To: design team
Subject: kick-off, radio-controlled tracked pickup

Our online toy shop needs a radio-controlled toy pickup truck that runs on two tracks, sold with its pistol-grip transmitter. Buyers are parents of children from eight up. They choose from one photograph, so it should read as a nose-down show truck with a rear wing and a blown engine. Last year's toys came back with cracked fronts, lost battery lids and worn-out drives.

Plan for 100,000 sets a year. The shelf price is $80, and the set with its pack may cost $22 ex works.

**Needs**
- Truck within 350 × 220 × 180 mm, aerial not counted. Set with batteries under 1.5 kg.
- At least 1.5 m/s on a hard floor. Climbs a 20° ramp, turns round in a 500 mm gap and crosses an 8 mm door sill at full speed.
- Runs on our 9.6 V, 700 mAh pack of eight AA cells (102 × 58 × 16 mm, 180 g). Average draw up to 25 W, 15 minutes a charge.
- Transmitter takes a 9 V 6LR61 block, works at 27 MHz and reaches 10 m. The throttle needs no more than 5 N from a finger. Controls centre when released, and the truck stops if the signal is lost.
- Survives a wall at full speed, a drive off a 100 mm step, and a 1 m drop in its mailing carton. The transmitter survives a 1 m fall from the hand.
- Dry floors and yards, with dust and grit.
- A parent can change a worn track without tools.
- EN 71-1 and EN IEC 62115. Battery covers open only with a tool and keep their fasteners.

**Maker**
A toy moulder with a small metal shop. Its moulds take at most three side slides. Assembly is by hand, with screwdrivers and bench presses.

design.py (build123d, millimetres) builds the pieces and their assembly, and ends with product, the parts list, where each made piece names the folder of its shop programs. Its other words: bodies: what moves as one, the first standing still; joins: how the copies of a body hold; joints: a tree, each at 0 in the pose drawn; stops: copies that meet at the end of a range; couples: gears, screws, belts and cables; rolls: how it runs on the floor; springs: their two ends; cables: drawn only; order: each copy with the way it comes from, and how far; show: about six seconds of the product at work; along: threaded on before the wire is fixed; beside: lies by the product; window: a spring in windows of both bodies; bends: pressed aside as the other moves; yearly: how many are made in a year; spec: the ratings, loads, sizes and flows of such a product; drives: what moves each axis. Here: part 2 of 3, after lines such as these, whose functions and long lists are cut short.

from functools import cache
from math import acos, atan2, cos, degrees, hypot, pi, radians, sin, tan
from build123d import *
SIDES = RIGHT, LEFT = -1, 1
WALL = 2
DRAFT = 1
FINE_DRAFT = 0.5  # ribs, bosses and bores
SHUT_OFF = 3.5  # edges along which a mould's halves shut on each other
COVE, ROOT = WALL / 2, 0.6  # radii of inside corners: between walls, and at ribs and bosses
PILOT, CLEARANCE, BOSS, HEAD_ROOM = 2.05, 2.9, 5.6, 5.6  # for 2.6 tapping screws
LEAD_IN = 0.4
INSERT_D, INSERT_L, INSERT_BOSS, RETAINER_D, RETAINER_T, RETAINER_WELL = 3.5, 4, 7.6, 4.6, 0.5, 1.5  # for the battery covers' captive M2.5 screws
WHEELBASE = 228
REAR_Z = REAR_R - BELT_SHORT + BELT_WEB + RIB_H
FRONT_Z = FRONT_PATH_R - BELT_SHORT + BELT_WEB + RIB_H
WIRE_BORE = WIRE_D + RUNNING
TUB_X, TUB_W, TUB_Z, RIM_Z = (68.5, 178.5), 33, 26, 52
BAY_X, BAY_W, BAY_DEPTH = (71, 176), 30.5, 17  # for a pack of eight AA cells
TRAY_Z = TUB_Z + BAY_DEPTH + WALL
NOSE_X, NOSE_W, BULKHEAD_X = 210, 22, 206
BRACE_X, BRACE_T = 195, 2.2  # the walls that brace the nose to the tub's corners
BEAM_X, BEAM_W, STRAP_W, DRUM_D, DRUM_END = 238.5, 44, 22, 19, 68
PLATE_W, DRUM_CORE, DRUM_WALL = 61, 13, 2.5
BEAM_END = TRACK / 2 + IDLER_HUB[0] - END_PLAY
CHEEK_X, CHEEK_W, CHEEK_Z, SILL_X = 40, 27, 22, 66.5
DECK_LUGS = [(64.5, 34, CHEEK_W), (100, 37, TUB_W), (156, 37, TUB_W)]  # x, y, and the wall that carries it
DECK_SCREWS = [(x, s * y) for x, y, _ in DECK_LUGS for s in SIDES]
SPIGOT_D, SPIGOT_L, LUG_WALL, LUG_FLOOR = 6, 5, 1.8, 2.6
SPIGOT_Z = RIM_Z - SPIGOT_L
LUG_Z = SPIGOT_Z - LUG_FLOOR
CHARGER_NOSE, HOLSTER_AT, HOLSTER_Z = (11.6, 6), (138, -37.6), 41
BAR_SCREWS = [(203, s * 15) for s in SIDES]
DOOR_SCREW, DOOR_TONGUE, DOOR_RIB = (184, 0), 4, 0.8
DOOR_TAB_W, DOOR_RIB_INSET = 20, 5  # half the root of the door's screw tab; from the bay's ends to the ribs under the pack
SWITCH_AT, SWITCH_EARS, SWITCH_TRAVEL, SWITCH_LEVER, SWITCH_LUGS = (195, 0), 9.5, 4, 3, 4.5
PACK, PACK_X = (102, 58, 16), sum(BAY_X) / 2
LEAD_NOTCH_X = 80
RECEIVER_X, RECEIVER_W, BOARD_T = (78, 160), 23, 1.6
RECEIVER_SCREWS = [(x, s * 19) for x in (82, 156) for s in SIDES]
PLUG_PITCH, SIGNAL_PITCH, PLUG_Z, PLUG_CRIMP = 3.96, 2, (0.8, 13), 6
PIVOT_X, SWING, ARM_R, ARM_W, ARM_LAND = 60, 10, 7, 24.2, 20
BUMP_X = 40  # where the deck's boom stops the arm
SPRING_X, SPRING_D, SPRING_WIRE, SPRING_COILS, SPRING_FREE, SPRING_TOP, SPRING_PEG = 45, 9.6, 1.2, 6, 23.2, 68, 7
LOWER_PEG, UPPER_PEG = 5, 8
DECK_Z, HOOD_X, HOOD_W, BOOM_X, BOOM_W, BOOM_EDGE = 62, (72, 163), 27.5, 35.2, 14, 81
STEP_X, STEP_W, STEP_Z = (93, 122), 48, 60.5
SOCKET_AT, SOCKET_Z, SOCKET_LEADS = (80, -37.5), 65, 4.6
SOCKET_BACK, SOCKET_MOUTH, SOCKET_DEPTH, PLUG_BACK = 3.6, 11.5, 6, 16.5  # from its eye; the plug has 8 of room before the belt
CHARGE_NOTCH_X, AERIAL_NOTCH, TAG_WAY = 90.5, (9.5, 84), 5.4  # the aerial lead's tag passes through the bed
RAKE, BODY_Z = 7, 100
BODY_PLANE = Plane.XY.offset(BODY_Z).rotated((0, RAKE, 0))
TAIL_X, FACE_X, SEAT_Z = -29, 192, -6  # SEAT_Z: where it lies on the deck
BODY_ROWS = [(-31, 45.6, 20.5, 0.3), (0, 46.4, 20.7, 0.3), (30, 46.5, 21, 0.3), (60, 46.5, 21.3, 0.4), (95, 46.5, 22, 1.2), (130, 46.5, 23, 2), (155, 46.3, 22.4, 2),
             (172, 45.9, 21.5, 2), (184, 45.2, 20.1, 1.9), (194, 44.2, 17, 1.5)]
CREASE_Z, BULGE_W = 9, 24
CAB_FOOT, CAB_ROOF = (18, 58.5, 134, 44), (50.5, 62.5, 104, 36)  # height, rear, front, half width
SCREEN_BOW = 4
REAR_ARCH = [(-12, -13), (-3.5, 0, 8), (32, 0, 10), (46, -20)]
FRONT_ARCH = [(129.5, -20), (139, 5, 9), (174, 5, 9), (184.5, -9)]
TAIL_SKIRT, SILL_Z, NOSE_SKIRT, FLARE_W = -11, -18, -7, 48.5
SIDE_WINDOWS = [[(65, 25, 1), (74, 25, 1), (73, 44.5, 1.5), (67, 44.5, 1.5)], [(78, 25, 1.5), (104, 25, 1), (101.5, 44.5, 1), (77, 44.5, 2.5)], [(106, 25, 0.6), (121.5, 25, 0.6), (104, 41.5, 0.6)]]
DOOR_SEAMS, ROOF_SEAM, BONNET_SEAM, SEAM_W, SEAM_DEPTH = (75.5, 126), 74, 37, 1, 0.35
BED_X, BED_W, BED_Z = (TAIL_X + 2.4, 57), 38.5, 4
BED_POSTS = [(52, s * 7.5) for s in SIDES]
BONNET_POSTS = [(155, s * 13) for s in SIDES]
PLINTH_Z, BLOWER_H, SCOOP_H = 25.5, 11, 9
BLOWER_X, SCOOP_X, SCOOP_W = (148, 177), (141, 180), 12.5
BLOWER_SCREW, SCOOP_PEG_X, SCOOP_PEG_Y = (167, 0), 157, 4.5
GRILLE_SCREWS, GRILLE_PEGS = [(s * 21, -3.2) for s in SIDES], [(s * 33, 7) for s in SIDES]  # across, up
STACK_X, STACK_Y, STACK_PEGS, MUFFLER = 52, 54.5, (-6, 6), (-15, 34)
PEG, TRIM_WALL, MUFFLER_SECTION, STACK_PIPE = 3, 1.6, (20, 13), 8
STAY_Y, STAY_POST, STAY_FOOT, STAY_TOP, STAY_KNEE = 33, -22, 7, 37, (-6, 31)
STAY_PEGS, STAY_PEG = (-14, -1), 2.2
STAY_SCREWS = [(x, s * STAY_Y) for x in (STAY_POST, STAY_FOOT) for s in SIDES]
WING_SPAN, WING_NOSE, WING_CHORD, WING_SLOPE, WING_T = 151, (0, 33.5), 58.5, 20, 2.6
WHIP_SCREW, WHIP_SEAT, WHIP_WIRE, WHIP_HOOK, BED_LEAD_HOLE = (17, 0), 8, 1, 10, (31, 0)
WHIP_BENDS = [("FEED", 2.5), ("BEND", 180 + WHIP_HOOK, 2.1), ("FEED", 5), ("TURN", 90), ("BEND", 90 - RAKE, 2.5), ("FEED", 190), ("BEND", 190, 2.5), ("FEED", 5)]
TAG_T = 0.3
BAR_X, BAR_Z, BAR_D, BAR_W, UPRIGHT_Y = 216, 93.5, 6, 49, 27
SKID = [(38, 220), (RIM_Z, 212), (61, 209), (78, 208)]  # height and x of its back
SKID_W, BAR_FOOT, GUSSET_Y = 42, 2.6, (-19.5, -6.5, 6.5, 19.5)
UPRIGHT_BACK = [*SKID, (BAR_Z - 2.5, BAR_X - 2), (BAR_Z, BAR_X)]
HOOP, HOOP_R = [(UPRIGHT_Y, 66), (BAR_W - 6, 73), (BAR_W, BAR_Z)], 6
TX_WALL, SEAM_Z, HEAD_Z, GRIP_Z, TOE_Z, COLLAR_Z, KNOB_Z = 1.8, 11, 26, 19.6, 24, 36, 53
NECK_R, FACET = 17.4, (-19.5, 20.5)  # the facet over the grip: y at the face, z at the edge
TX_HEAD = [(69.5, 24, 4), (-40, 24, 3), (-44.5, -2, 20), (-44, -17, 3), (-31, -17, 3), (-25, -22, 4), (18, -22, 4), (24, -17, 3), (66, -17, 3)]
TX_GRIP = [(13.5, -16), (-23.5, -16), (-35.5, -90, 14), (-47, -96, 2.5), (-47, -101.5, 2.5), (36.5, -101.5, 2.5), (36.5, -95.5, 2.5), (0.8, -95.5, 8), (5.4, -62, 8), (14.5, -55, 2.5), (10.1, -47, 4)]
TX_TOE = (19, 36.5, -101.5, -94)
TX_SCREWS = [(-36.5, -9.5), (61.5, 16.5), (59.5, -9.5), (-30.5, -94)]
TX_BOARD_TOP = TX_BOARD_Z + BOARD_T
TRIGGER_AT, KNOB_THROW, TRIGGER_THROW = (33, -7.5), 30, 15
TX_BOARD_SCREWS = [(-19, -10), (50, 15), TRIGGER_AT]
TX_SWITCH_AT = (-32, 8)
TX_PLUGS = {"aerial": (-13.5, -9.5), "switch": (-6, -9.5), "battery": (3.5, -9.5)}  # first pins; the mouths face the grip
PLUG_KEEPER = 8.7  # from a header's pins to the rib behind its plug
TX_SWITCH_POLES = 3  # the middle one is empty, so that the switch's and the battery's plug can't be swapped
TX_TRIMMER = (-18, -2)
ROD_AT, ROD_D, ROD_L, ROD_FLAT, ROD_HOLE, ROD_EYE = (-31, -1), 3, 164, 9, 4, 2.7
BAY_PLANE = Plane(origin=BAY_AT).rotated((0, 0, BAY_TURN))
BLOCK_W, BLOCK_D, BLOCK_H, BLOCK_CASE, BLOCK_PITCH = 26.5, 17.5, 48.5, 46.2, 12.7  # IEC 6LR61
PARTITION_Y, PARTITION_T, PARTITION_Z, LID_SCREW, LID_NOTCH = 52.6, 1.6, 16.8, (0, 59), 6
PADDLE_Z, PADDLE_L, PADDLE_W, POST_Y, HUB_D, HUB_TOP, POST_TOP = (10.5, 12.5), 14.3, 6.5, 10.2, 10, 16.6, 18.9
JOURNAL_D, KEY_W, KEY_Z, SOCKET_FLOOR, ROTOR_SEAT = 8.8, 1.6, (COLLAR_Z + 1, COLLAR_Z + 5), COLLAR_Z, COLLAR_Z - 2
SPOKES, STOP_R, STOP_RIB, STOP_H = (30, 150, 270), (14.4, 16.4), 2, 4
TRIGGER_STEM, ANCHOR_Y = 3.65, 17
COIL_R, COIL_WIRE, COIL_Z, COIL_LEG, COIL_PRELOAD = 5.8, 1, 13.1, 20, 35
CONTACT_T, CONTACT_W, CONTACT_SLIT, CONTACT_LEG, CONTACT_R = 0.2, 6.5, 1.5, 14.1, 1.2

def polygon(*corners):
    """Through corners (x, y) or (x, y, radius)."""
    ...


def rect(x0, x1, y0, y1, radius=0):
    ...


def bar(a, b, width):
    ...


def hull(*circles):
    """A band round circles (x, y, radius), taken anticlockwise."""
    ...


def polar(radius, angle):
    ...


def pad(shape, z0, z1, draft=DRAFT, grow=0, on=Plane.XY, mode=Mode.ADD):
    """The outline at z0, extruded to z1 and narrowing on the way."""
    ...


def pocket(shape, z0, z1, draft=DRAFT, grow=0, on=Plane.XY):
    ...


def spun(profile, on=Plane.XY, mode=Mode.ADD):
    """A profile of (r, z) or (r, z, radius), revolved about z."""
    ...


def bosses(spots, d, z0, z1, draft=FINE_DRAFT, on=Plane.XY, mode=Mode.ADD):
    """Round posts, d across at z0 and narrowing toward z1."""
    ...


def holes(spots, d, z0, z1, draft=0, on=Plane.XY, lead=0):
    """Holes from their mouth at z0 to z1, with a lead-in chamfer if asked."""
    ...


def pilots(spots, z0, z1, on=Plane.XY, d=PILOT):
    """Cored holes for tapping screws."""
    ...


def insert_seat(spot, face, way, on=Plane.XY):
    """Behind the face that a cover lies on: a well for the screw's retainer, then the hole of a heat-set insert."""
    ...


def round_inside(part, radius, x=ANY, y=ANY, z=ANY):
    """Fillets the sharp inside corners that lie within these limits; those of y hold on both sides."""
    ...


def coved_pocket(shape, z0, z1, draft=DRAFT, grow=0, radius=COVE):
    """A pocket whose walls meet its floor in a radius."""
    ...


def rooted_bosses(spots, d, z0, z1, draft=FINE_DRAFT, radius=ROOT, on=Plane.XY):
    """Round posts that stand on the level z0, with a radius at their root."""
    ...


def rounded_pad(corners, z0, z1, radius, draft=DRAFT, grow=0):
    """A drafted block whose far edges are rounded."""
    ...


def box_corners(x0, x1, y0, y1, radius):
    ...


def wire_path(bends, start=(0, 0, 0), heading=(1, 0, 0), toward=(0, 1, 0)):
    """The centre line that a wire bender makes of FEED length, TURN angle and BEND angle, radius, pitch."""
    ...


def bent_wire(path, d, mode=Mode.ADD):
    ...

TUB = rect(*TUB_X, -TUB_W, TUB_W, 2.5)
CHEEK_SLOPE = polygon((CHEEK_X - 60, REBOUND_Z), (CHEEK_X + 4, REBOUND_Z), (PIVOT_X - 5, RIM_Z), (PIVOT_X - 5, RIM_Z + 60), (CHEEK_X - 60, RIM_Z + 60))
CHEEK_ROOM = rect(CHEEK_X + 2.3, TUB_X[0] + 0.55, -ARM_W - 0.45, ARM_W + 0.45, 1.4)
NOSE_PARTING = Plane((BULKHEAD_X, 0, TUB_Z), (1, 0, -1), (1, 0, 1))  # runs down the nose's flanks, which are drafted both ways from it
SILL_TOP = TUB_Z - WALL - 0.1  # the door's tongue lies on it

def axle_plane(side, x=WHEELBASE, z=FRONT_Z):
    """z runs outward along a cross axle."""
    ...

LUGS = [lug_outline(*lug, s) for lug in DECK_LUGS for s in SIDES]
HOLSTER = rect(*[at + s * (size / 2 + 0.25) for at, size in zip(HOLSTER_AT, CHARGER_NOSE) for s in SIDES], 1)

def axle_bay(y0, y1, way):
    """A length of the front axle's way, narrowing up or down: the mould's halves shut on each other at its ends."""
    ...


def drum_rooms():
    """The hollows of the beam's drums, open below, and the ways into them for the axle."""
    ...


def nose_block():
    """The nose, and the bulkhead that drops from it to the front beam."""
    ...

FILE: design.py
def make_chassis():
    plate, groove = (FRONT_Z - WALL / 2, FRONT_Z + WALL / 2), WIRE_BORE / 2
    with BuildPart() as chassis:
        pad(TUB, RIM_Z, TUB_Z, FINE_DRAFT)
        add(nose_block())
        pad(rect(CHEEK_X, TUB_X[0] + 1.5, -CHEEK_W, CHEEK_W), RIM_Z, CHEEK_Z, FINE_DRAFT)
        round_inside(chassis, COVE, y=(NOSE_W - 1, TUB_W), z=(TUB_Z, RIM_Z))

        # hollow braces, which lead a blow on the front wheels from the nose into the tub's side walls
        for s in SIDES:
            corners = [(TUB_X[1] - BRACE_T, s * (TUB_W - 0.4)), (TUB_X[1] - BRACE_T, s * (NOSE_W - WALL)), (BRACE_X, s * (NOSE_W - WALL))]
            add(pad(polygon(*corners), RIM_Z, TUB_Z, FINE_DRAFT, mode=Mode.PRIVATE).split(NOSE_PARTING, Keep.BOTTOM))
            pocket(polygon(*[(*corner, BRACE_T + ROOT) for corner in corners]), TUB_Z, RIM_Z, FINE_DRAFT, -BRACE_T)

        # box lugs for the deck, the post of the pack's socket, and a holster that grips the charging plug for driving
        for lug in LUGS:
            pad(lug, RIM_Z, LUG_Z, grow=LUG_WALL)
        pad(HOLSTER, RIM_Z, HOLSTER_Z, FINE_DRAFT, 1.6)
        round_inside(chassis, COVE, x=(SOCKET_AT[0], TUB_X[1]), z=(LUG_Z, RIM_Z))
        round_inside(chassis, COVE, x=(CHEEK_X, PIVOT_X), z=(LUG_Z, RIM_Z))
        for lug in LUGS:
            pocket(lug, RIM_Z, SPIGOT_Z)
        holes(DECK_SCREWS, CLEARANCE, SPIGOT_Z, LUG_Z)
        x, y = SOCKET_AT
        pad(rect(x - 3, x + 3, y - SOCKET_BACK, 1 - TUB_W, 1), RIM_Z, LUG_Z, FINE_DRAFT)
        pad(rect(x - 3, x + 3, y - SOCKET_BACK, y + 3, 1), RIM_Z, SOCKET_Z, FINE_DRAFT)
        pocket(rect(x - 1.5, x + 1.5, y - 2, -TUB_W, 0.5), LUG_Z, RIM_Z - WALL)
        holes([SOCKET_AT], 2.8, RIM_Z - WALL, SOCKET_Z - 10, FINE_DRAFT)
        pilots([SOCKET_AT], SOCKET_Z, SOCKET_Z - 8)
        pocket(HOLSTER, RIM_Z, HOLSTER_Z, FINE_DRAFT)
        x, y = HOLSTER_AT[0], HOLSTER_AT[1] - CHARGER_NOSE[1] / 2 - 0.25
        for s in SIDES:  # crush ribs
            pad(polygon((x + s * 2.5 - 1.2, y - 0.3), (x + s * 2.5 + 1.2, y - 0.3), (x + s * 2.5 + 0.4, y + 0.65), (x + s * 2.5 - 0.4, y + 0.65)), HOLSTER_Z, RIM_Z - 2)

        # battery bay from below, board tray and nose from above
        coved_pocket(rect(*BAY_X, -BAY_W, BAY_W, 1.4), TUB_Z, TUB_Z + BAY_DEPTH, FINE_DRAFT)
        for s in SIDES:  # ribs that locate the pack
            for along in (-25, 25):
                pad(rect(PACK_X + along - 0.8, PACK_X + along + 0.8, s * (PACK[1] / 2 + 0.2), s * (BAY_W + 0.5)), TUB_Z + BAY_DEPTH, TUB_Z + 3, FINE_DRAFT)
                pad(rect(PACK_X + s * (PACK[0] / 2 + 0.2), PACK_X + s * (PACK[0] / 2 + 2), along * 0.6 - 0.8, along * 0.6 + 0.8), TUB_Z + BAY_DEPTH, TUB_Z + 3, FINE_DRAFT)
        coved_pocket(rect(BAY_X[0], BAY_X[1] + 0.3, WALL - TUB_W, TUB_W - WALL, 1.4), RIM_Z, TRAY_Z)
        coved_pocket(rect(TUB_X[1] - 0.3, NOSE_X - 2.1, 2.1 - NOSE_W, NOSE_W - 2.1, 1.4), RIM_Z, TUB_Z + WALL, FINE_DRAFT)
        pocket(rect(TUB_X[0] - 2, TUB_X[1] + 2, -5, 5), RIM_Z, TRAY_Z + 1, 3)  # ways for the motor and switch leads
        pocket(rect(LEAD_NOTCH_X - 6, LEAD_NOTCH_X + 6, -TUB_W - 1, 1 - BAY_W), TUB_Z, TUB_Z + 10, 3)  # way for the pack's leads
        rooted_bosses(RECEIVER_SCREWS, BOSS, TRAY_Z, RIM_Z)
        pilots(RECEIVER_SCREWS, RIM_Z, TRAY_Z - 0.4)
        rooted_bosses(BAR_SCREWS, BOSS + 0.4, TUB_Z + WALL, RIM_Z)
        pilots(BAR_SCREWS, RIM_Z, RIM_Z - 8)
        holes(BAR_SCREWS, 3, TUB_Z, RIM_Z - 10, FINE_DRAFT)
        rooted_bosses([DOOR_SCREW], INSERT_BOSS, TUB_Z + WALL, TUB_Z + 8.6)
        insert_seat(DOOR_SCREW, TUB_Z, 1)
        switch_opening(Plane((*SWITCH_AT, TUB_Z), (0, 1, 0), (0, 0, 1)), WALL)

        # cheeks for the drive module, with its rebound stop and the sill for the door's tongue
        coved_pocket(CHEEK_ROOM, RIM_Z, SILL_TOP, FINE_DRAFT)
        pocket(rect(SILL_X, BAY_X[0], -ARM_W - 0.2, ARM_W + 0.2), CHEEK_Z, TUB_Z, 0)
        pocket(CHEEK_SLOPE, -TUB_W, TUB_W, 0, on=Plane.XZ)
        for s in SIDES:
            holes([(0, 0)], WIRE_BORE, CHEEK_W, ARM_W, on=axle_plane(s, PIVOT_X, REAR_Z))

        # front beam: the axle runs under a strap, over two troughs and through two drums, which bear it close to the wheels
        half = [(BULKHEAD_X + 0.5, NOSE_W), (208, 36), (217, PLATE_W), (BEAM_X, PLATE_W)]
        pad(polygon(*half, *[(x, -y) for x, y in half[::-1]]), *plate, 0)
        pad(rect(BEAM_X - 2.2, BEAM_X - 0.3, 0.3 - PLATE_W, PLATE_W - 0.3), plate[1], plate[1] + 3)  # front lip
        round_inside(chassis, COVE, x=(NOSE_X - 0.1, BEAM_X - 2.2), z=(plate[1], plate[1]))
        trough = lambda way: polygon((WHEELBASE - 4.4, FRONT_Z), (WHEELBASE + 4.4, FRONT_Z), (WHEELBASE + 3.8, FRONT_Z + way * 4, 3), (WHEELBASE - 3.8, FRONT_Z + way * 4, 3))
        slot = lambda way: polygon((WHEELBASE - groove, FRONT_Z - way * 1.5), (WHEELBASE + groove, FRONT_Z - way * 1.5),
                                   (WHEELBASE + groove, FRONT_Z + way * groove, 2), (WHEELBASE - groove, FRONT_Z + way * groove, 2))
        across = lambda section: pad(section, -PLATE_W, PLATE_W, 0, on=Plane.XZ, mode=Mode.PRIVATE)
        add(across(trough(1)) & axle_bay(-STRAP_W, STRAP_W, 1))
        for s in SIDES:
            add(across(trough(-1)) & axle_bay(s * STRAP_W, s * (BEAM_W + 1), -1))
            for start, end, high in (((NOSE_X - 1, s * 19), (WHEELBASE - 3.2, s * 19), 12), ((NOSE_X - 1, s * 12), (BEAM_X - 1.5, s * 1.2), 9), ((NOSE_X - 1.5, s * 21), (222, s * (BEAM_W + 1)), 11)):
                gusset(start, end, plate[1], high, root=ROOT)
            spun([(0, BEAM_W - 0.5), (DRUM_D / 2 - 1, BEAM_W), (DRUM_D / 2, BEAM_W + 1), (DRUM_D / 2, DRUM_END - 0.5), (DRUM_D / 2 - 0.5, DRUM_END), (0, DRUM_END)], axle_plane(s))
            rooted_bosses([(0, 0)], 9, DRUM_END, BEAM_END, DRAFT, COVE, axle_plane(s))
            holes([(0, 0)], WIRE_BORE, BEAM_END, DRUM_END - DRUM_WALL - 0.5, on=axle_plane(s), lead=LEAD_IN)
            add(across(slot(-1)) & axle_bay(s * STRAP_W, s * (BEAM_W - 0.6), -1), mode=Mode.SUBTRACT)
        round_inside(chassis, COVE, x=(WHEELBASE - DRUM_D / 2, WHEELBASE - DRUM_D / 2 + 0.5), y=(BEAM_W + 1, PLATE_W), z=plate)
        add(across(slot(1)) & axle_bay(-STRAP_W, STRAP_W, 1), mode=Mode.SUBTRACT)
        add(drum_rooms(), mode=Mode.SUBTRACT)
    return chassis.part


def gusset(start, end, z, high, low=2.5, root=0):
    """An upright rib on the level z that falls from its start to its end; where it stands on a floor, its root has a radius."""
    run, half = Vector(end) - Vector(start), 0.9
    foot = [(half + root + 0.1, -0.5), (half + root + 0.1, 0), (half, 0, root)] if root else [(half, -0.5)]
    side = [*foot, (half - high * tan(radians(DRAFT)), high)]
    across = Plane((*start, z), Vector(0, 0, 1).cross(run), run)
    rib = pad(polygon(*side, *[(-y, *rest) for y, *rest in side[::-1]]), 0, run.length, 0, on=across, mode=Mode.PRIVATE)
    add(rib.split(Plane((*start, z + high), z_dir=run.normalized() * (high - low) + Vector(0, 0, run.length)), Keep.BOTTOM))


def switch_opening(on, wall):
    """For a panel slide switch with M2 ears, which slides along x."""
    half = (SWITCH_LEVER + SWITCH_TRAVEL) / 2 + 0.5
    pocket(rect(-half, half, -SWITCH_LEVER / 2 - 0.5, SWITCH_LEVER / 2 + 0.5, 0.5), 0, wall, 0, on=on)
    holes([(s * SWITCH_EARS, 0) for s in SIDES], 2.3, 0, wall, on=on)


def make_battery_door():
    rear, front, (screw, _) = TUB_X[0] + 1.8, TUB_X[1] - 0.5, DOOR_SCREW
    tongue = SILL_X - DOOR_TONGUE
    half = [(tongue, 18, 2), (rear, 20), (rear, TUB_W - 0.4, 2), (front, TUB_W - 0.4, 2), (front, DOOR_TAB_W, 2), (screw + 4, 4, 3)]
    with BuildPart() as door:
        pad(polygon(*half, *[(x, -y, *r) for x, y, *r in half[::-1]]), TUB_Z, TUB_Z - WALL)
        for y in (-15, 15):  # ribs that bear the pack close to tongue and screw
            pad(rect(BAY_X[0] + DOOR_RIB_INSET, BAY_X[1] - DOOR_RIB_INSET, y - 0.6, y + 0.6), TUB_Z, TUB_Z + DOOR_RIB)
        for y in (0.9 - BAY_W, BAY_W - 0.9):  # guides in the bay
            pad(rect(LEAD_NOTCH_X + 8, BAY_X[1] - 8, y - 0.6, y + 0.6), TUB_Z, TUB_Z + DOOR_RIB)
        for k in range(5):  # thumb grooves
            pocket(rect(150 + 3 * k, 151.5 + 3 * k, -10, 10), TUB_Z - WALL, TUB_Z - WALL + 0.5, 20)
        holes([DOOR_SCREW], CLEARANCE, TUB_Z, TUB_Z - WALL)
    return door.part


@cache
def deck_hull(inset):
    """The deck's outside, or with an inset the room in it."""
    with BuildPart() as deck:
        add(rounded_pad(box_corners(*TUB_X, -TUB_W, TUB_W, 4), RIM_Z, DECK_Z - inset, 3 - inset, grow=-inset))
        for s in SIDES:  # side steps
            add(rounded_pad(box_corners(*STEP_X, s * (TUB_W - 8), s * STEP_W, 3), RIM_Z, STEP_Z - inset, ROOT, grow=-inset))
        pad(rect(*HOOD_X, -HOOD_W, HOOD_W, 4), RIM_Z, BODY_Z, grow=-inset)
        pad(rect(BOOM_X, HOOD_X[0] + 8, -BOOM_W, BOOM_W, 3), RIM_Z, BODY_Z, grow=-inset)
        split(bisect_by=BODY_PLANE.offset(SEAT_Z - inset), keep=Keep.BOTTOM)
    return deck.part


BOOM_SLOPE = polygon((BOOM_X - 60, RIM_Z - 60), (BUMP_X, RIM_Z - 60), (BUMP_X, RIM_Z),
                     (BUMP_X - (BOOM_EDGE - RIM_Z) * tan(radians(SHUT_OFF)), BOOM_EDGE), (BOOM_X - 60, BOOM_EDGE))


def deck_notches():
    """Open below, so that the leads are laid in: two for the socket's, and narrow ones that grip the charging and the aerial lead."""
    notch = lambda x, wide, high: pad(rect(x - wide / 2, x + wide / 2, -TUB_W - 1, 3 - TUB_W), RIM_Z, RIM_Z + high, 3, mode=Mode.PRIVATE)
    y, z = AERIAL_NOTCH
    return [*[notch(SOCKET_AT[0] + s * SOCKET_LEADS, 3.2, 5.5) for s in SIDES], notch(CHARGE_NOTCH_X, 1.6, 2.9),
            pad(rect(BOOM_X - 1, BOOM_X + 4, y - 0.8, y + 0.8), z - 4, z + 0.6, SHUT_OFF, mode=Mode.PRIVATE)]


def make_deck():
    roof = BODY_Z + (SEAT_Z - WALL / 2) / cos(radians(RAKE)) - SPRING_X * tan(radians(RAKE))  # over the spring
    with BuildPart() as deck:
        add(deck_hull(0))
        round_inside(deck, COVE, y=(0, HOOD_W), z=(DECK_Z, BODY_Z))
        add(deck_hull(WALL), mode=Mode.SUBTRACT)
        round_inside(deck, COVE, z=(DECK_Z + 1, BODY_Z))
        pocket(BOOM_SLOPE, -TUB_W, TUB_W, 0, on=Plane.XZ)  # clears the gear case on full bump
        bosses([(SPRING_X, 0)], SPRING_D + 1.6, roof, SPRING_TOP, DRAFT)  # spring seat
        bosses([(SPRING_X, 0)], SPRING_PEG, SPRING_TOP, SPRING_TOP - UPPER_PEG, 10)  # finds the spring before it presses
        holes([(SPRING_X, 0)], SPRING_D - 2.2, roof + 3, SPRING_TOP + WALL, DRAFT)
        holes([(SPRING_X, 0)], 4, SPRING_TOP + WALL, SPRING_TOP - UPPER_PEG + WALL, 8)

        # screw bosses whose spigots enter the chassis's lugs before the spring presses; the rear two are braced to the boom
        (rear, rear_y, _), (middle, middle_y, _), (front, front_y, _) = DECK_LUGS
        for s in SIDES:
            gusset((rear, s * (BOOM_W - 1.2)), (rear, s * (rear_y - 1.5)), RIM_Z + 0.5, 24, 6.5)
        round_inside(deck, ROOT, x=(rear - 1, rear + 1))
        for s in SIDES:
            pad(bar((rear + 1.5, s * (rear_y - 0.7)), (TUB_X[0] + 1.7, s * (TUB_W - 2.2)), 2), RIM_Z, DECK_Z - 3.5)
            pad(bar((front, s * front_y), (front, s * (TUB_W - 1)), 2.4), RIM_Z, DECK_Z - 3.5)
            bosses([(rear, s * rear_y), (front, s * front_y)], SPIGOT_D, RIM_Z, STEP_Z)
            bosses([(middle, s * middle_y)], SPIGOT_D + 0.12, STEP_Z - WALL, RIM_Z)
        bosses(DECK_SCREWS, SPIGOT_D, RIM_Z, SPIGOT_Z + 1)
        bosses(DECK_SCREWS, SPIGOT_D - 0.07, SPIGOT_Z + 1, SPIGOT_Z, 25)
        pilots(DECK_SCREWS, SPIGOT_Z, STEP_Z - 2)
        add(deck_notches(), mode=Mode.SUBTRACT)

        # cups that locate the body's posts
        for posts, d in ((BED_POSTS, BOSS), (BONNET_POSTS, BOSS + 0.6)):
            bosses(posts, d + 4.4, SEAT_Z - 0.5, SEAT_Z + 1.5, 12, BODY_PLANE)
            holes(posts, d + 0.7, SEAT_Z + 1.5, SEAT_Z, 10, BODY_PLANE)
        for x, y in BED_POSTS + BONNET_POSTS:
            at = BODY_PLANE.from_local_coords((x, y, SEAT_Z - WALL / 2))
            holes([(at.X, at.Y)], CLEARANCE + 0.3, at.Z + 2, at.Z - 2)
    return deck.part


def skid_section(front):
    """Height and x of a layer that begins at the skid plate's back."""
    return [*SKID, *[(z, x + front) for z, x in SKID[::-1]]]


ACROSS = Plane((0, 0, 0), (0, 1, 0), (1, 0, 0))  # for pieces that face forward: sketches in height and depth


def make_push_bar():
    # x across, y up, z forward
    low, top = SKID[0][0], SKID[-1][0]
    with BuildPart() as guard:
        with BuildLine(Plane.XY.offset(BAR_X), mode=Mode.PRIVATE) as hoop:
            FilletPolyline(*HOOP, *[(-y, z) for y, z in HOOP[::-1]], radius=HOOP_R)
        path = hoop.wire()
        bent_wire(path, BAR_D)
        start = Plane(path @ 0, (0, 0, 1), path % 0)
        sweep(Face(start * polygon((-4, -1.4), (1.1, -1, 0.7), (1.1, 1, 0.7), (-4, 1.4))()), path, mode=Mode.SUBTRACT)  # cored from behind
        plate = pad(polygon(*skid_section(2.4)), -SKID_W - 1, SKID_W + 1, 0, on=ACROSS, mode=Mode.PRIVATE)
        face = polygon((-SKID_W, low), (SKID_W, low), (SKID_W, low + 5), (UPRIGHT_Y, 58), (UPRIGHT_Y, top), (-UPRIGHT_Y, top), (-UPRIGHT_Y, 58), (-SKID_W, low + 5))
        add(plate & pad(face, 200, 230, 0, mode=Mode.PRIVATE))
        side = pad(polygon(*UPRIGHT_BACK, (BAR_Z, BAR_X + 2), (68, 224, 10), (low + 4, 222.4)), -SKID_W, SKID_W, 0, on=ACROSS, mode=Mode.PRIVATE)
        for s in SIDES:
            add(side & pad(rect(s * UPRIGHT_Y - 1.7, s * UPRIGHT_Y + 1.7, low, BAR_Z + 1), 207, 226, mode=Mode.PRIVATE))
        rear, front = TUB_X[1] + 0.3, SKID[1][1] + 0.5
        pad(polygon((RIM_Z, rear), (RIM_Z + WALL, rear), (RIM_Z + BAR_FOOT, front - 0.5), (RIM_Z, front)), -NOSE_W, NOSE_W, 0, on=ACROSS)  # foot: the nose's lid
        gusset = pad(polygon((RIM_Z + 1, 190), (RIM_Z + 1, front), (SKID[2][0], SKID[2][1] + 0.5), (RIM_Z + 5, 201)), -NOSE_W, NOSE_W, 0, on=ACROSS, mode=Mode.PRIVATE)
        for y in GUSSET_Y:
            add(gusset & pad(rect(y - 0.9, y + 0.9, RIM_Z, top), front + 1, 189, FINE_DRAFT, mode=Mode.PRIVATE))
        holes([(y, -x) for x, y in BAR_SCREWS], CLEARANCE, RIM_Z, RIM_Z + 3, on=Plane((0, 0, 0), (1, 0, 0), (0, 1, 0)))
    return guard.part


def make_receiver_board():
    with BuildPart() as board:
        pad(rect(*RECEIVER_X, -RECEIVER_W, RECEIVER_W), 0, BOARD_T, 0)
        holes(RECEIVER_SCREWS, CLEARANCE, 0, BOARD_T)
    return board.part


def make_pack():
    with BuildPart() as pack:
        Box(*PACK, align=(Align.CENTER, Align.CENTER, Align.MIN))
        fillet(pack.edges().filter_by(Axis.X), 7)
    return pack.part


def make_switch():
    with BuildPart() as switch:
        pad(rect(-SWITCH_EARS - 2.3, SWITCH_EARS + 2.3, -3.4, 3.4, 2), 0, -0.8, 0)
        pad(rect(-7, 7, -3.4, 3.4), -0.8, -7, 0)
        for x in (-SWITCH_LUGS, 0, SWITCH_LUGS):  # solder lugs
            pad(rect(x - 0.3, x + 0.3, -1, 1), -7, -10, 0)
        ears = [(s * SWITCH_EARS, 0) for s in SIDES]
        bosses(ears, 3.4, -0.8, -2.4, 0)
        holes(ears, 2, 0, -2.4)
        half = (SWITCH_LEVER + SWITCH_TRAVEL) / 2
        pocket(rect(-half, half, -SWITCH_LEVER / 2 - 0.1, SWITCH_LEVER / 2 + 0.1), 0, -3, 0)
    return switch.part


def make_switch_lever():
    with BuildPart() as lever:
        with Locations((-SWITCH_TRAVEL / 2, 0, -2.9)):
            Box(SWITCH_LEVER, SWITCH_LEVER, 8, align=(Align.CENTER, Align.CENTER, Align.MIN))
        chamfer(lever.edges().group_by(Axis.Z)[-1], 0.4)
    return lever.part


SOCKET_SECTION = polygon((-6.6, -5.8), (6.6, -5.8), (6.6, 0.8), (-4.6, 0.8), (-6.6, -1.2))


def make_pack_socket():
    # two poles, keyed; its eye lies on z = 0 and its mouth faces -y
    with BuildPart() as socket:
        pad(hull((0, 0, 3.8), (0, -5, 4.2)), 0, WALL, 0)
        pad(rect(-8, 8, -SOCKET_MOUTH, -SOCKET_BACK), WALL, -7, 0)
        pocket(SOCKET_SECTION, SOCKET_MOUTH, SOCKET_MOUTH - SOCKET_DEPTH, 0, on=Plane.XZ)
        holes([(0, 0)], CLEARANCE, 0, WALL)
    return socket.part


def make_pack_plug():
    # its leads leave downward
    root, tip = 0.5 - PLUG_BACK, 4.5 - SOCKET_MOUTH
    with BuildPart() as plug:
        pad(SOCKET_SECTION, SOCKET_MOUTH, SOCKET_MOUTH - SOCKET_DEPTH, 0, on=Plane.XZ)
        pad(rect(-9, 9, -PLUG_BACK, -SOCKET_MOUTH, 0.8), WALL, -7, 0)
        pad(polygon((root, WALL), (root + 3, WALL), (root + 3, 2.3), (tip, 2.3), (tip, 3.3), (root, 3.6)), -3, 3, 0, on=Plane.YZ)  # latch
    return plug.part


def make_lead_plug():
    # crimp housing for the receiver's 3.96 headers; the first pin at the origin, on the board, the second toward -y
    with BuildPart() as plug:
        pad(rect(-4, 1.2, -PLUG_PITCH - 1.15, 1.15), *PLUG_Z, 0)
        pad(rect(1.2, 2.9, 0.1 - PLUG_PITCH, -0.1), *PLUG_Z, 0)  # key
        pad(rect(-4.8, 3.7, -PLUG_PITCH - 1.9, 1.9, 0.5), PLUG_Z[1] - 1.8, PLUG_Z[1], 0)  # grip
        holes([(0, 0), (0, -PLUG_PITCH)], 2, *PLUG_Z)
    return plug.part


def small_plug(low, poles=2):
    """Crimp housing for the 2.0 headers, its nose at z = low; the first pin at the origin, the others toward +x."""
    last = (poles - 1) * SIGNAL_PITCH
    with BuildPart() as plug:
        pad(rect(-1.2, last + 1.2, -2.05, 0.95), low, 8, 0)  # keyed by its poles, which lie off the middle
        pad(rect(-1.9, last + 1.9, -2.8, 1.7, 0.4), 5.8, 8, 0)  # grip
        holes([(k * SIGNAL_PITCH, 0) for k in range(poles)], 1.3, low, 8)
    return plug.part


def make_aerial_plug():
    return small_plug(0.8)


def make_signal_plug():
    return small_plug(0.8)


def make_transmitter_plug():
    return small_plug(2.6)


def make_switch_plug():
    return small_plug(2.6, TX_SWITCH_POLES)


def make_charging_plug():
    # hangs from its leads, which enter at the origin; it lies over the belt for charging, and sticks in the chassis's holster for driving
    wide, deep = CHARGER_NOSE
    with BuildPart() as plug:
        pad(rect(-6.8, 6.8, -4, 4, 1), 0, -16, 0)
        pad(rect(-wide / 2, wide / 2, -deep / 2, deep / 2, 1.5), -16, -30, 0)
        pad(polygon((-6.5, -2), (-10.5, -2.5), (-10.5, -4.5), (-8, -17), (-6.5, -16)), -2.5, 2.5, 0, on=Plane.XZ)  # latch
        holes([(s * 2.9, 0) for s in SIDES], 3.4, -30, -20)
    return plug.part


# Body and trim, in the raked frame
def cab_plan(rear, front, half):
    return polygon((rear, -half, 5), (front, -half, 5), (front + SCREEN_BOW, 0, 150), (front, half, 5), (rear, half, 5))


@cache
def cab(inset):
    (z0, *foot), (z1, *roof) = CAB_FOOT, CAB_ROOF
    lean = (foot[1] - roof[1]) / (z1 - z0)
    back = inset * (hypot(1, lean) - 1)  # keeps the sloping windscreen a full wall thick
    share = lambda z: [a + (b - a) * (z - z0) / (z1 - z0) for a, b in zip(foot, roof)]
    with BuildPart() as house:
        plans = [(z, *share(z)) for z in (z0 - inset / 2, z1 - inset)]
        loft([Face(Pos(0, 0, z) * cab_plan(rear, front - back, half)(-inset)) for z, rear, front, half in plans], ruled=True)
        fillet(house.edges().group_by(Axis.Z)[-1], 3.5 - inset)
    return house.part


@cache
def skin(inset):
    """Flanks, bonnet and cab as one solid; with an inset, the room inside them."""
    def section(x, half, high, crown):
        side = [(half + 0.6, SILL_Z - 6), (half, CREASE_Z), (half - 1.8, high, 3.4), (BULGE_W + 2, high + crown / 2), (BULGE_W, high + crown)]
        return Face(Plane.YZ.offset(x) * polygon(*side, *[(-y, *rest) for y, *rest in side[::-1]])(-inset))

    with BuildPart() as body:
        loft([section(*row) for row in BODY_ROWS])
        pad(rect(TAIL_X - 0.4, FACE_X + 20, -60, 60), SILL_Z - 8, 40, grow=-inset, mode=Mode.INTERSECT)
        split(bisect_by=Plane((FACE_X - inset, 0, NOSE_SKIRT), z_dir=(1, 0, tan(radians(FINE_DRAFT)) * bool(inset))), keep=Keep.BOTTOM)
        add(cab(inset))
    return body.part


def on_arch(a, b, z):
    return a[0] + (b[0] - a[0]) * (z - a[1]) / (b[1] - a[1]), z


UNDERSIDE = polygon((TAIL_X - 60, TAIL_SKIRT), on_arch(*REAR_ARCH[:2], TAIL_SKIRT), *REAR_ARCH[1:3], on_arch(*REAR_ARCH[2:], SILL_Z), on_arch(*FRONT_ARCH[:2], SILL_Z), *FRONT_ARCH[1:3],
                    on_arch(*FRONT_ARCH[2:], NOSE_SKIRT), (FACE_X + 60, NOSE_SKIRT), (FACE_X + 60, -80), (TAIL_X - 60, -80))
BED = rect(*BED_X, -BED_W, BED_W, 2)
BED_TOP = 24


def make_body():
    with BuildPart() as body:
        add(skin(0))
        for s in SIDES:
            for arch in (REAR_ARCH, FRONT_ARCH):  # flares
                pad(polygon(*arch), s * (FLARE_W - 4), s * FLARE_W, 40, 7.2, Plane.XZ)
            pad(rect(DOOR_SEAMS[0] + 4, DOOR_SEAMS[0] + 12, 13, 16, 1), s * 44.8, s * 46.8, 15, on=Plane.XZ)  # door handle
        add(skin(WALL), mode=Mode.SUBTRACT)
        pocket(UNDERSIDE, -60, 60, 0, on=Plane.XZ)
        round_inside(body, COVE, x=(FACE_X - 3, FACE_X - 1), y=(0, 44))
        round_inside(body, COVE, x=(TAIL_X + 1, TAIL_X + 3))

        # bed
        pad(rect(TAIL_X + 1.4, BED_X[1] + WALL, -BED_W - WALL, BED_W + WALL, 1), 20.1, BED_Z - WALL)
        x, z = TAIL_X + WALL, BED_Z - WALL  # a radius where its floor meets the tail
        pad(polygon((x - 1, z + 1), (x - 1, z - 2), (x, z - 2), (x, z, COVE), (x + 2, z), (x + 2, z + 1)), -BED_W - 1, BED_W + 1, 0, on=Plane.XZ)
        with BuildPart(mode=Mode.SUBTRACT) as bed:
            pad(BED, BED_TOP, BED_Z)
            add([rounded_pad(box_corners(14, 42, s * 29, s * (BED_W + 1), 3), BED_Z - 1, 11, 2.5, 6) for s in SIDES], mode=Mode.SUBTRACT)  # wheel wells
            fillet(bed.edges().group_by(Axis.Z)[0], ROOT)
        for s in SIDES:
            coved_pocket(rect(16, 40, s * 31, s * (BED_W + 3.5), 1.5), BED_Z - WALL, 9, 6, radius=ROOT)
            for y in (12, 20):
                pad(rect(BED_X[0] + 4, 44, s * y - 1.5, s * y + 1.5, 1), BED_Z, BED_Z + 0.6, 20)  # floor ribs
        holes([(x, s * STAY_Y) for s in SIDES for x in STAY_PEGS], STAY_PEG + 0.2, BED_Z, BED_Z - WALL)
        holes(STAY_SCREWS, CLEARANCE, BED_Z, BED_Z - WALL)
        rooted_bosses([WHIP_SCREW], BOSS + 0.6, BED_Z, WHIP_SEAT, DRAFT)
        rooted_bosses([WHIP_SCREW], BOSS, BED_Z - WALL, -1, DRAFT)
        pilots([WHIP_SCREW], WHIP_SEAT, 0.3)
        holes([BED_LEAD_HOLE], TAG_WAY, BED_Z, BED_Z - WALL)

        # windows, and the seams of doors, roof and bonnet
        panes = [pad(polygon(*pane), s * 30, s * 50, 0, on=Plane.XZ, mode=Mode.PRIVATE) for pane in SIDE_WINDOWS for s in SIDES]
        panes.append(pad(polygon((110.5, -31.5, 2), (128, -37, 2), (131.5, 0, 150), (128, 37, 2), (110.5, 31.5, 2), (113.5, 0, 140)), 26.5, 50, 0, mode=Mode.PRIVATE))
        add([pane - cab(0.5) for pane in panes], mode=Mode.SUBTRACT)
        add(pad(rect(-28, 28, 28, 44, 2), 55, 65, 0, on=Plane.YZ, mode=Mode.PRIVATE) - cab(0.2), mode=Mode.SUBTRACT)  # rear window
        for s in SIDES:
            for x in DOOR_SEAMS:
                pocket(polygon((s * 50, SILL_Z + 3), (s * 46.55, SILL_Z + 3), (s * 46.1, CREASE_Z), (s * 44.95, 17.5), (s * 50, 17.5)), x - SEAM_W / 2, x + SEAM_W / 2, 0, on=Plane.YZ)
        add(pad(rect(ROOF_SEAM - SEAM_W / 2, ROOF_SEAM + SEAM_W / 2, -34.5, 34.5), 48, 52, 0, mode=Mode.PRIVATE) - cab(SEAM_DEPTH), mode=Mode.SUBTRACT)
        shut_lines = [pad(rect(138, FACE_X - 1.5, s * (BONNET_SEAM - SEAM_W / 2), s * (BONNET_SEAM + SEAM_W / 2)), 15, 28, 0, mode=Mode.PRIVATE) for s in SIDES]
        add([line - skin(SEAM_DEPTH) for line in shut_lines], mode=Mode.SUBTRACT)

        # seats, posts and holes for deck and trim
        pad(rect(*BLOWER_X, -19, 19, 2), PLINTH_Z - 3, PLINTH_Z, 3)
        bosses([BLOWER_SCREW], HEAD_ROOM + 1, PLINTH_Z - 3, PLINTH_Z - 4)
        holes([BLOWER_SCREW], CLEARANCE, PLINTH_Z, PLINTH_Z - 4)
        bosses(BONNET_POSTS, BOSS + 1, PLINTH_Z - 2.5, SEAT_Z)
        holes(BONNET_POSTS, PEG + 0.2, PLINTH_Z, SEAT_Z + 10, FINE_DRAFT)
        pilots(BONNET_POSTS, SEAT_Z, SEAT_Z + 8.5)
        rooted_bosses(BED_POSTS, BOSS, BED_Z - WALL, SEAT_Z)
        pilots(BED_POSTS, SEAT_Z, BED_Z - 1.6)
        holes(GRILLE_SCREWS, CLEARANCE, FACE_X, FACE_X - 3, on=Plane.YZ)
        holes(GRILLE_PEGS, PEG + 0.2, FACE_X, FACE_X - 3, on=Plane.YZ)
        holes([(STACK_X, z) for z in STACK_PEGS], PEG + 0.1, -50, -43.5, on=Plane.XZ)
    return body.part


def make_grille():
    # x across, y up, z forward from the body's face
    bumper, panel = rect(-47, 47, -8, 1.4, 2.5), polygon((-43.8, 0), (43.8, 0), (43, 14, 2.5), (-43, 14, 2.5))
    bow = lambda inset: pad(polygon((-50, -1), (50, -1), (50, 4.4 - inset), (26, 8.4 - inset, 60), (-26, 8.4 - inset, 60), (-50, 4.4 - inset)), -20, 20, 0, on=Plane.XZ, mode=Mode.PRIVATE)
    with BuildPart() as grille:
        add(pad(bumper, 0, 9, 4, mode=Mode.PRIVATE) & bow(0))
        pad(panel, 0, 3.6, 4)
        add(pad(bumper, 0, 9, 4, -1.6, mode=Mode.PRIVATE) & bow(1.6), mode=Mode.SUBTRACT)
        pocket(polygon((-42, 2.8), (42, 2.8), (41.4, 12.4, 1), (-41.4, 12.4, 1)), 0, 1.3, 4)
        cell = pad(polygon((-2, 0), (0, -1.7), (2, 0), (0, 1.7)), 3.6, 2.8, 8, mode=Mode.PRIVATE)  # diamond mesh
        add([Pos(5.6 * (k - (count - 1) / 2), up) * cell for up, count in ((4.8, 9), (7.6, 8), (10.4, 9)) for k in range(count)], mode=Mode.SUBTRACT)
        for s in SIDES:  # head and corner lamps
            pocket(rect(s * 26, s * 37, 3.4, 12, 1), 3.6, 2.6, 8)
            pad(rect(s * 27.2, s * 35.8, 4.6, 10.8, 1), 2.6, 3.9, 25)
            pocket(rect(s * 38.2, s * 41.2, 3.4, 12, 0.6), 3.6, 3, 8)
        bosses(GRILLE_SCREWS, BOSS + 1.4, 7, 0)
        pilots(GRILLE_SCREWS, 0, 6.8)
        bosses(GRILLE_PEGS, PEG, 1.3, -2.5)
    return grille.part


WING_PLANE = Plane((WING_NOSE[0], 0, WING_NOSE[1])).rotated((0, WING_SLOPE, 0))  # its upper face
END_PLATE = polygon((-55.5, 54, 0.5), (-0.5, 39.5, 1.5), (0.8, 30.2, 1.5), (-8, 31.8), (-40, 42, 40), (-54, 50, 4))
WING_SEAT = STAY_TOP + 1.8


def make_wing():
    (x0, z0), (run, rise), tip = WING_NOSE, polar(WING_CHORD, WING_SLOPE), WING_SPAN / 2
    wells = [(STAY_POST, s * STAY_Y) for s in SIDES]
    with BuildPart() as wing:
        pad(polygon((x0, z0), (x0 - run, z0 + rise), (x0 - run, z0 + rise - WING_T), (x0, z0 - WING_T)), 1 - tip, tip - 1, 0, on=Plane.XZ)
        side = pad(END_PLATE, -tip - 1, tip + 1, 0, on=Plane.XZ, mode=Mode.PRIVATE)
        for s in SIDES:  # end plates, drafted both ways from the wing
            y, z = s * (tip - 1.1), z0 - 1 - 2 * rise / run
            blade = Face(Plane.YZ.offset(x0 + 2) * polygon((y - 0.9, z - 10), (y + 0.9, z - 10), (y + 1.1, z), (y + 0.9, z + 10), (y - 0.9, z + 10), (y - 1.1, z))())
            add(side & Solid.extrude(blade, Vector(-run, 0, rise) * 1.1))
        for x, y in wells:
            add(Solid.make_cone(4.2, 4.4, 8, Plane((x, y, STAY_TOP))).split(WING_PLANE.offset(-1), Keep.BOTTOM))
        holes(wells, HEAD_ROOM + 0.2, WING_SEAT + 6, WING_SEAT, DRAFT)
        holes(wells, CLEARANCE, STAY_TOP, WING_SEAT)
    return wing.part


STAY_FOOT_TOP = BED_Z + 9


def make_wing_stay():
    # x forward, y up; a frame of two triangles, screwed down under its post and at its foot
    upright = lambda x: Plane((x, 0, 0), (1, 0, 0), (0, 1, 0))
    middle = (BED_Z + STAY_TOP) / 2
    with BuildPart() as stay:
        for a, b in (((STAY_FOOT, STAY_FOOT_TOP - 2), STAY_KNEE), (STAY_KNEE, (STAY_POST + 1, 34)), (STAY_KNEE, (STAY_POST + 2, BED_Z + 4)), ((STAY_FOOT, BED_Z + 2), (STAY_POST, BED_Z + 2))):
            pad(bar(a, b, 3), -1.2, 1.2, 0)
        bosses([STAY_KNEE], 4, -1.2, 1.2, 0)
        bosses([(0, 0)], 7, BED_Z, STAY_TOP, on=upright(STAY_POST))
        bosses([(0, 0)], BOSS + 0.4, BED_Z, STAY_FOOT_TOP, 0, upright(STAY_FOOT))
        for x in STAY_PEGS:
            bosses([(0, 0)], STAY_PEG, BED_Z + 1, BED_Z - WALL + 0.2, 2, upright(x))
        pilots([(0, 0)], BED_Z, middle - 1, on=upright(STAY_POST))
        pilots([(0, 0)], STAY_TOP, middle + 1, on=upright(STAY_POST))
        pilots([(0, 0)], BED_Z, STAY_FOOT_TOP - 1.6, on=upright(STAY_FOOT))
    return stay.part

def make_blower():
    rear, front = BLOWER_X
    wall, cover_h = TRIM_WALL, 7
    with BuildPart() as blower:
        for inset, mode in ((0, Mode.ADD), (wall, Mode.SUBTRACT)):
            pad(rect(rear, front, -9.5, 9.5, 2.5), 0, BLOWER_H - inset, 3, -inset, mode=mode)
            add(rounded_pad(box_corners(rear - 1, front - 3, -19.5, 19.5, 3), 0, cover_h - inset, 2.4 - inset, 8, -inset), mode=mode)  # valve covers
            add(rounded_pad(box_corners(front - 6, front + 4, -5, 5, 3), 0, 8.5 - inset, 2.4 - inset, 3, -inset), mode=mode)  # belt drive
        for s in SIDES:
            for k in range(6):  # ribs on the blower case
                pad(rect(rear + 3.4 + 3.6 * k, rear + 4.8 + 3.6 * k, s * 8.5, s * 11.5), cover_h, BLOWER_H - 1.5, 3)
            pad(rect(rear + 2, front - 6, s * 12.6, s * 13.8), cover_h, cover_h + 0.6, 15)
            bosses([(rear + 3.5 + 4.4 * k, s * 15.5) for k in range(5)], 2.2, cover_h - 0.2, cover_h + 0.8, 15)  # bolt heads
        bosses([BLOWER_SCREW], BOSS, BLOWER_H - wall, 0)
        pilots([BLOWER_SCREW], 0, BLOWER_H - wall)
        holes([(SCOOP_PEG_X, s * SCOOP_PEG_Y) for s in SIDES], PEG + 0.1, BLOWER_H - wall, BLOWER_H)
        bosses(BONNET_POSTS, PEG + 0.1, cover_h - wall, -3)
    return blower.part


def make_scoop():
    # x across, y up, z forward; an oval tube, widest at its pegs and shut at the rear
    (rear, front), wall, half = SCOOP_X, TRIM_WALL, SCOOP_H / 2
    oval = box_corners(-SCOOP_W, SCOOP_W, -half, half, half - 0.3)
    with BuildPart() as scoop:
        add(rounded_pad(oval, SCOOP_PEG_X, rear, 1.5, FINE_DRAFT))
        pad(polygon(*oval), SCOOP_PEG_X, front + 1, FINE_DRAFT)
        pocket(polygon(*oval), front + 1, rear + wall, FINE_DRAFT, 0.2 - wall)
        for s in SIDES:  # vanes
            pad(rect(s * 3.8 - 0.8, s * 3.8 + 0.8, 0.5 - half, half - 0.5), rear + wall, front - 4, FINE_DRAFT)
        round_inside(scoop, wall / 2)
        split(bisect_by=Plane((0, half, front), z_dir=(0, -0.3, 1)), keep=Keep.BOTTOM)  # the mouth leans forward
        bosses([(s * SCOOP_PEG_Y, -SCOOP_PEG_X) for s in SIDES], PEG, 0.4 - half, -half - 2.5, on=Plane((0, 0, 0), (1, 0, 0), (0, 1, 0)))
    return scoop.part


STACK_WALL, STACK_PINS = 1.5, [(0, -8), (0, 26)]


@cache
def stack_hull(inset):
    """The whole stack, x forward and y up; with an inset, the room in it."""
    low, high = MUFFLER
    with BuildPart() as stack:
        with BuildSketch(Plane.XZ.offset(-low - inset)):
            SlotOverall(*(size - 2 * inset for size in MUFFLER_SECTION))
        extrude(amount=low - high + 2 * inset)
        chamfer(stack.edges().group_by(Axis.Y)[0] + stack.edges().group_by(Axis.Y)[-1], 2 - inset * 0.6)
        ends = [(low + inset, 0), (low + inset + 0.3, -7), (high - inset - 0.3, -7), (high - inset, 0), (high - inset - 0.3, 7), (low + inset + 0.3, 7)]
        pad(polygon(*ends), -11, 11, 0, on=Plane.YZ, mode=Mode.INTERSECT)  # draft
        bent_wire(wire_path([("FEED", 18), ("BEND", 45, 8), ("FEED", 6.5 + inset)], (0, high - 4, 0), (0, 1, 0), (-1, 0, 0)), STACK_PIPE - 2 * inset)
        spun([(0, low + 4), (4 - inset, low + 4), (4 - inset, low - 4 + inset, 2.2 - inset), (0, low - 5 + inset)], Plane((0, 0, 0), (1, 0, 0), (0, 1, 0)))
    return stack.part


def stack_half(side):
    with BuildPart() as half:
        add(stack_hull(0))
        add(stack_hull(STACK_WALL), mode=Mode.SUBTRACT)
        split(bisect_by=Plane.XY, keep=Keep.TOP if side > 0 else Keep.BOTTOM)
        bosses(STACK_PINS, 4.6 if side > 0 else 3.2, side * 5.3, 0, DRAFT)
        if side > 0:  # toward the body
            holes(STACK_PINS, 2.15, 0, 5, DRAFT)
            for y in STACK_PEGS:
                flank = 46.5 + 0.6 * (CREASE_Z - y) / (CREASE_Z - SILL_Z + 6)
                bosses([(0, y)], PEG + 2, 6, STACK_Y - flank - 0.08)
                bosses([(0, y)], PEG, STACK_Y - flank - 0.08, STACK_Y - flank + 3)
        else:
            bosses(STACK_PINS, 2, 0, 2.5)
            for y in range(-4, 24, 5):  # slots of the heat shield
                pocket(rect(-3, 3, y - 1, y + 1, 0.8), -MUFFLER_SECTION[1] / 2, 0.5 - MUFFLER_SECTION[1] / 2, 10)
    return half.part


def make_stack_inner():
    return stack_half(1)


def make_stack_outer():
    return stack_half(-1)


WHIP_START = dict(start=(*Vector(-2.5, -2.1, WHIP_WIRE / 2).rotate(Axis.Z, -WHIP_HOOK),), heading=(*polar(1, -WHIP_HOOK), 0), toward=(*polar(1, 90 - WHIP_HOOK), 0))


def make_whip():
    # its hook lies round the origin
    with BuildPart() as whip:
        bent_wire(wire_path(WHIP_BENDS, **WHIP_START), WHIP_WIRE)
    return whip.part


TAG_TAIL = 8.75


def make_solder_tag():
    with BuildPart() as tag:
        with BuildSketch():
            Circle(2.4)
            with Locations((TAG_TAIL / 2, 0)):
                SlotCenterToCenter(TAG_TAIL, 2.5)
            Circle(1.35, mode=Mode.SUBTRACT)
            with Locations((TAG_TAIL, 0)):
                Circle(0.6, mode=Mode.SUBTRACT)
        extrude(amount=TAG_T)
    return tag.part


# Transmitter
PIVOTS = [((0, 0), KNOB_THROW), (TRIGGER_AT, TRIGGER_THROW)]
# Pulled, the trigger's heel lands on the grip; pushed, its stem meets the slot's front edge
SLOT_FRONT = TRIGGER_STEM / cos(radians(TRIGGER_THROW)) + (TRIGGER_AT[1] - TX_HEAD[-1][1]) * tan(radians(TRIGGER_THROW)) + 0.25
TRIGGER_SLOT, TRIGGER_Z, TRIGGER_HEEL = rect(TRIGGER_AT[0] - 9.5, TRIGGER_AT[0] + SLOT_FRONT, -19.5, -14), (7.8, 16.6), (-11.5, -35.2, 1.7)
TRIGGER_HUB, LID_TONGUE = (TX_BOARD_TOP + 0.2, HEAD_Z - TX_WALL - 0.25), GRIP_Z - TX_WALL - 0.15
TX_REBATE = rect(62, 70, -19, -16.1)  # at the head's front lower corner
TX_LUG = polygon((12, 23), (17.6, 23), (15.9, 27, 0.8), (13.7, 27, 0.8))  # centre mark for the wheel
ROD_THIN = 0.4 * ROD_D
ROD_SEAT = SEAM_Z - ROD_THIN / 2


@cache
def shell_hull(front, inset):
    """One shell's outside from the seam; with an inset, the room in it."""
    reach = lambda z: z - inset if front else inset
    with BuildPart() as shell:
        add(rounded_pad(tuple(TX_HEAD), SEAM_Z, reach(HEAD_Z), 2.4 - inset, grow=-inset))
        if front:
            (y, z), edge = FACET, min(corner[1] for corner in TX_HEAD)
            split(bisect_by=Plane((0, y, HEAD_Z), z_dir=(0, z - HEAD_Z, y - edge)).offset(-inset), keep=Keep.BOTTOM)
        add(rounded_pad(tuple(TX_GRIP), SEAM_Z, reach(GRIP_Z), 2.1 - inset, grow=-inset))
        if front:
            add(rounded_pad(box_corners(*TX_TOE, 2.5), SEAM_Z, reach(TOE_Z), 2 - inset, grow=0.2 - inset))
            bosses([(0, 0)], 2 * (NECK_R + 0.2 - inset), HEAD_Z - 1 - inset, COLLAR_Z - inset, DRAFT)  # neck under the wheel
            if not inset:
                bosses([(0, 0)], 2 * NECK_R + 4, HEAD_Z, HEAD_Z + 2, 45)  # its flare
    return shell.part


def shell_openings(way):
    """Where trigger and aerial pass the seam."""
    slot = pad(TRIGGER_SLOT, SEAM_Z, TRIGGER_Z[way > 0] + way * 0.5, SHUT_OFF, mode=Mode.PRIVATE)
    return [slot, Solid.make_cylinder(ROD_D / 2 + 0.1, 6, Plane((ROD_AT[0], 20, SEAM_Z), z_dir=(0, 1, 0)))]


def make_front_shell():
    ceiling = HEAD_Z - TX_WALL
    with BuildPart() as shell:
        add(shell_hull(True, 0))
        pad(TX_LUG, SEAM_Z, HEAD_Z - 2.5)
        add(shell_hull(True, TX_WALL), mode=Mode.SUBTRACT)
        add(shell_openings(1), mode=Mode.SUBTRACT)
        pocket(rect(22, 64, -13, 20, 2), HEAD_Z, HEAD_Z - 0.3, 0)  # label panel
        pocket(polygon((24, -18), (32, -18), (28, -13.6)), HEAD_Z + 0.2, HEAD_Z - 0.9, 20)  # notch over the trigger
        pocket(TX_REBATE, HEAD_Z, SEAM_Z, FINE_DRAFT)
        pocket(rect(-25, -11, -102, -97.5), GRIP_Z, GRIP_Z - 0.6, 10)  # thumb recess under the cover
        for x0, x1 in ((-48, -27), (-1.5, TX_TOE[0] - 0.3)):  # steps along the foot
            pocket(rect(x0, x1, -103, TX_TOE[2] + 0.8), GRIP_Z, 15.5)
        switch_opening(Plane((*TX_SWITCH_AT, ceiling), (0, 1, 0), (0, 0, 1)), TX_WALL)
        pocket(rect(-BLOCK_W / 2 - 0.5, BLOCK_W / 2 + 0.5, -0.3, BLOCK_H + 1.5, 1), GRIP_Z, GRIP_Z - TX_WALL, 0, on=BAY_PLANE)  # battery window
        pocket(rect(-6, 6, -LID_NOTCH, 0), GRIP_Z, GRIP_Z - TX_WALL, 0, on=BAY_PLANE)
        # bearing, spring anchors, stops and posts
        bosses([LID_SCREW], INSERT_BOSS, GRIP_Z - TX_WALL, SEAM_Z, on=BAY_PLANE)
        insert_seat(LID_SCREW, GRIP_Z, -1, BAY_PLANE)
        bosses([(0, 0)], JOURNAL_D + 3.8, COLLAR_Z - TX_WALL, HUB_TOP + 0.2)
        holes([(0, 0)], JOURNAL_D + 0.2, HUB_TOP + 0.2, COLLAR_Z, FINE_DRAFT, lead=0.3)
        for spoke in SPOKES:  # the wheel's three ribs swing between these lugs
            lug = [Vector(polar(r, spoke + 60 + s * (60 - KNOB_THROW))) + Vector(polar(STOP_RIB / 2 + 0.05, spoke + 60 - s * (30 + KNOB_THROW))) for s in SIDES for r in STOP_R[::-s]]
            pad(polygon(*[(p.X, p.Y) for p in lug]), COLLAR_Z, COLLAR_Z + STOP_H, FINE_DRAFT)
        for (x, y), _ in PIVOTS:
            half = COIL_R - COIL_WIRE / 2 + (ceiling - COIL_Z) * tan(radians(FINE_DRAFT)) - 0.02
            pad(rect(x - half, x + half, y + ANCHOR_Y - 0.5, y + ANCHOR_Y + 1.5, 0.6), ceiling + 0.2, PADDLE_Z[1] - 0.5, FINE_DRAFT)
        bosses([TRIGGER_AT], HUB_D + 3.8, ceiling + 0.2, HUB_TOP + 0.2)  # keeps the trigger's spring down
        pad(rect(TRIGGER_AT[0] - 3.5, TRIGGER_AT[0] + 3.5, TRIGGER_AT[1] - 8.4, TRIGGER_AT[1] - 5), ceiling, TRIGGER_Z[1] + 0.6)
        holes([TRIGGER_AT], HUB_D + 0.6, HUB_TOP + 0.2, ceiling, FINE_DRAFT)
        bosses(TX_BOARD_SCREWS, BOSS, ceiling + 0.2, TX_BOARD_TOP)
        pilots(TX_BOARD_SCREWS, TX_BOARD_TOP, ceiling - 1)
        for spot in TX_SCREWS:
            top = ceiling if spot[1] > -20 else GRIP_Z - TX_WALL
            bosses([spot], BOSS, top + 0.2, SEAM_Z - 1.5)
            pilots([spot], SEAM_Z - 1.5, top)
    return shell.part


TX_SCREW_SEAT = SEAM_Z - 3.5


def make_back_shell():
    half = BLOCK_W / 2 + 0.3
    with BuildPart() as shell:
        add(shell_hull(False, 0))
        pad(TX_LUG, SEAM_Z, 2.5)
        add(shell_hull(False, TX_WALL), mode=Mode.SUBTRACT)
        add(shell_openings(-1), mode=Mode.SUBTRACT)
        pocket(TX_REBATE, 0, SEAM_Z, FINE_DRAFT)
        holes([TX_TRIMMER], 2.5, 0, TX_WALL)  # for tuning with the case shut
        # bay for the 9 V block; the partition backs each contact on both sides of a gap for its lead, and a post holds its foot
        pad(rect(-9, half, -1.6, 0), TX_WALL, 15, FINE_DRAFT, on=BAY_PLANE)
        front, back, gap = PARTITION_Y, PARTITION_Y + PARTITION_T, 1.4
        for x0, x1 in ((-half, -BLOCK_PITCH / 2 - gap), (gap - BLOCK_PITCH / 2, BLOCK_PITCH / 2 - gap), (BLOCK_PITCH / 2 + gap, half)):
            pad(rect(x0, x1, front, back), TX_WALL, PARTITION_Z, FINE_DRAFT, on=BAY_PLANE)
        for s in SIDES:
            x = s * BLOCK_PITCH / 2
            for y in (12, 38):
                pad(rect(s * half, s * (half + 3.5) - 0.5, y - 0.7, y + 0.7), TX_WALL, SEAM_Z, FINE_DRAFT, on=BAY_PLANE)
            pad(rect(s * (half - 2.2), s * (half - 0.8), BLOCK_CASE + 0.6, front + 0.5), TX_WALL, 14, FINE_DRAFT, on=BAY_PLANE)  # stops a knock before the contacts set
            for e, wide in ((-s, 1.4), (s, 2.2)):
                pad(rect(x + e * (CONTACT_W / 2 + 0.05), x + e * (CONTACT_W / 2 + wide), front - 1.6, front + 0.5), TX_WALL, 14, FINE_DRAFT, on=BAY_PLANE)
            pad(rect(x - 0.9, x + 0.9, front - CONTACT_T - 1.4, front - CONTACT_T), TX_WALL, TX_WALL + 3.5, FINE_DRAFT, on=BAY_PLANE)
        for x, y in TX_PLUGS.values():  # ribs under the leads, which keep the plugs from backing out in a fall
            pad(rect(x - 1, x + 3, y - PLUG_KEEPER - 1.2, y - PLUG_KEEPER), TX_WALL, TX_PLUG_Z - 1.2, FINE_DRAFT)
        # aerial post and screw wells
        bosses([ROD_AT], BOSS, TX_WALL, ROD_SEAT)
        pilots([ROD_AT], ROD_SEAT, TX_WALL)
        bosses(TX_SCREWS, 8.4, TX_WALL, SEAM_Z)
        holes(TX_SCREWS, HEAD_ROOM, 0, TX_SCREW_SEAT, FINE_DRAFT)
        holes(TX_SCREWS, BOSS, SEAM_Z, SEAM_Z - 1.5)
        holes(TX_SCREWS, CLEARANCE, 0, SEAM_Z)
    return shell.part


def make_battery_cover():
    # Closes the grip's bay with a tongue and a screw
    top, tab = GRIP_Z + TX_WALL, LID_TONGUE
    with BuildPart() as cover:
        add(rounded_pad(box_corners(-15.3, 15.3, -2, LID_SCREW[1] + 4, 3), GRIP_Z, top, 1))
        pad(rect(-5.8, 5.8, 0.2 - LID_NOTCH, 0), GRIP_Z, top)
        pad(rect(-5.8, 5.8, 0.2 - LID_NOTCH, 1.8 - LID_NOTCH), GRIP_Z, tab - 1.4)
        pad(rect(-5.7, 5.7, -2 - LID_NOTCH, 1 - LID_NOTCH), tab, tab - 1.4)  # tongue
        for k in range(5):  # thumb grooves
            pocket(rect(-8, 8, 6 + 3 * k, 7.5 + 3 * k), top, top - 0.4, 20)
        holes([LID_SCREW], CLEARANCE, top, GRIP_Z)
    return cover.part
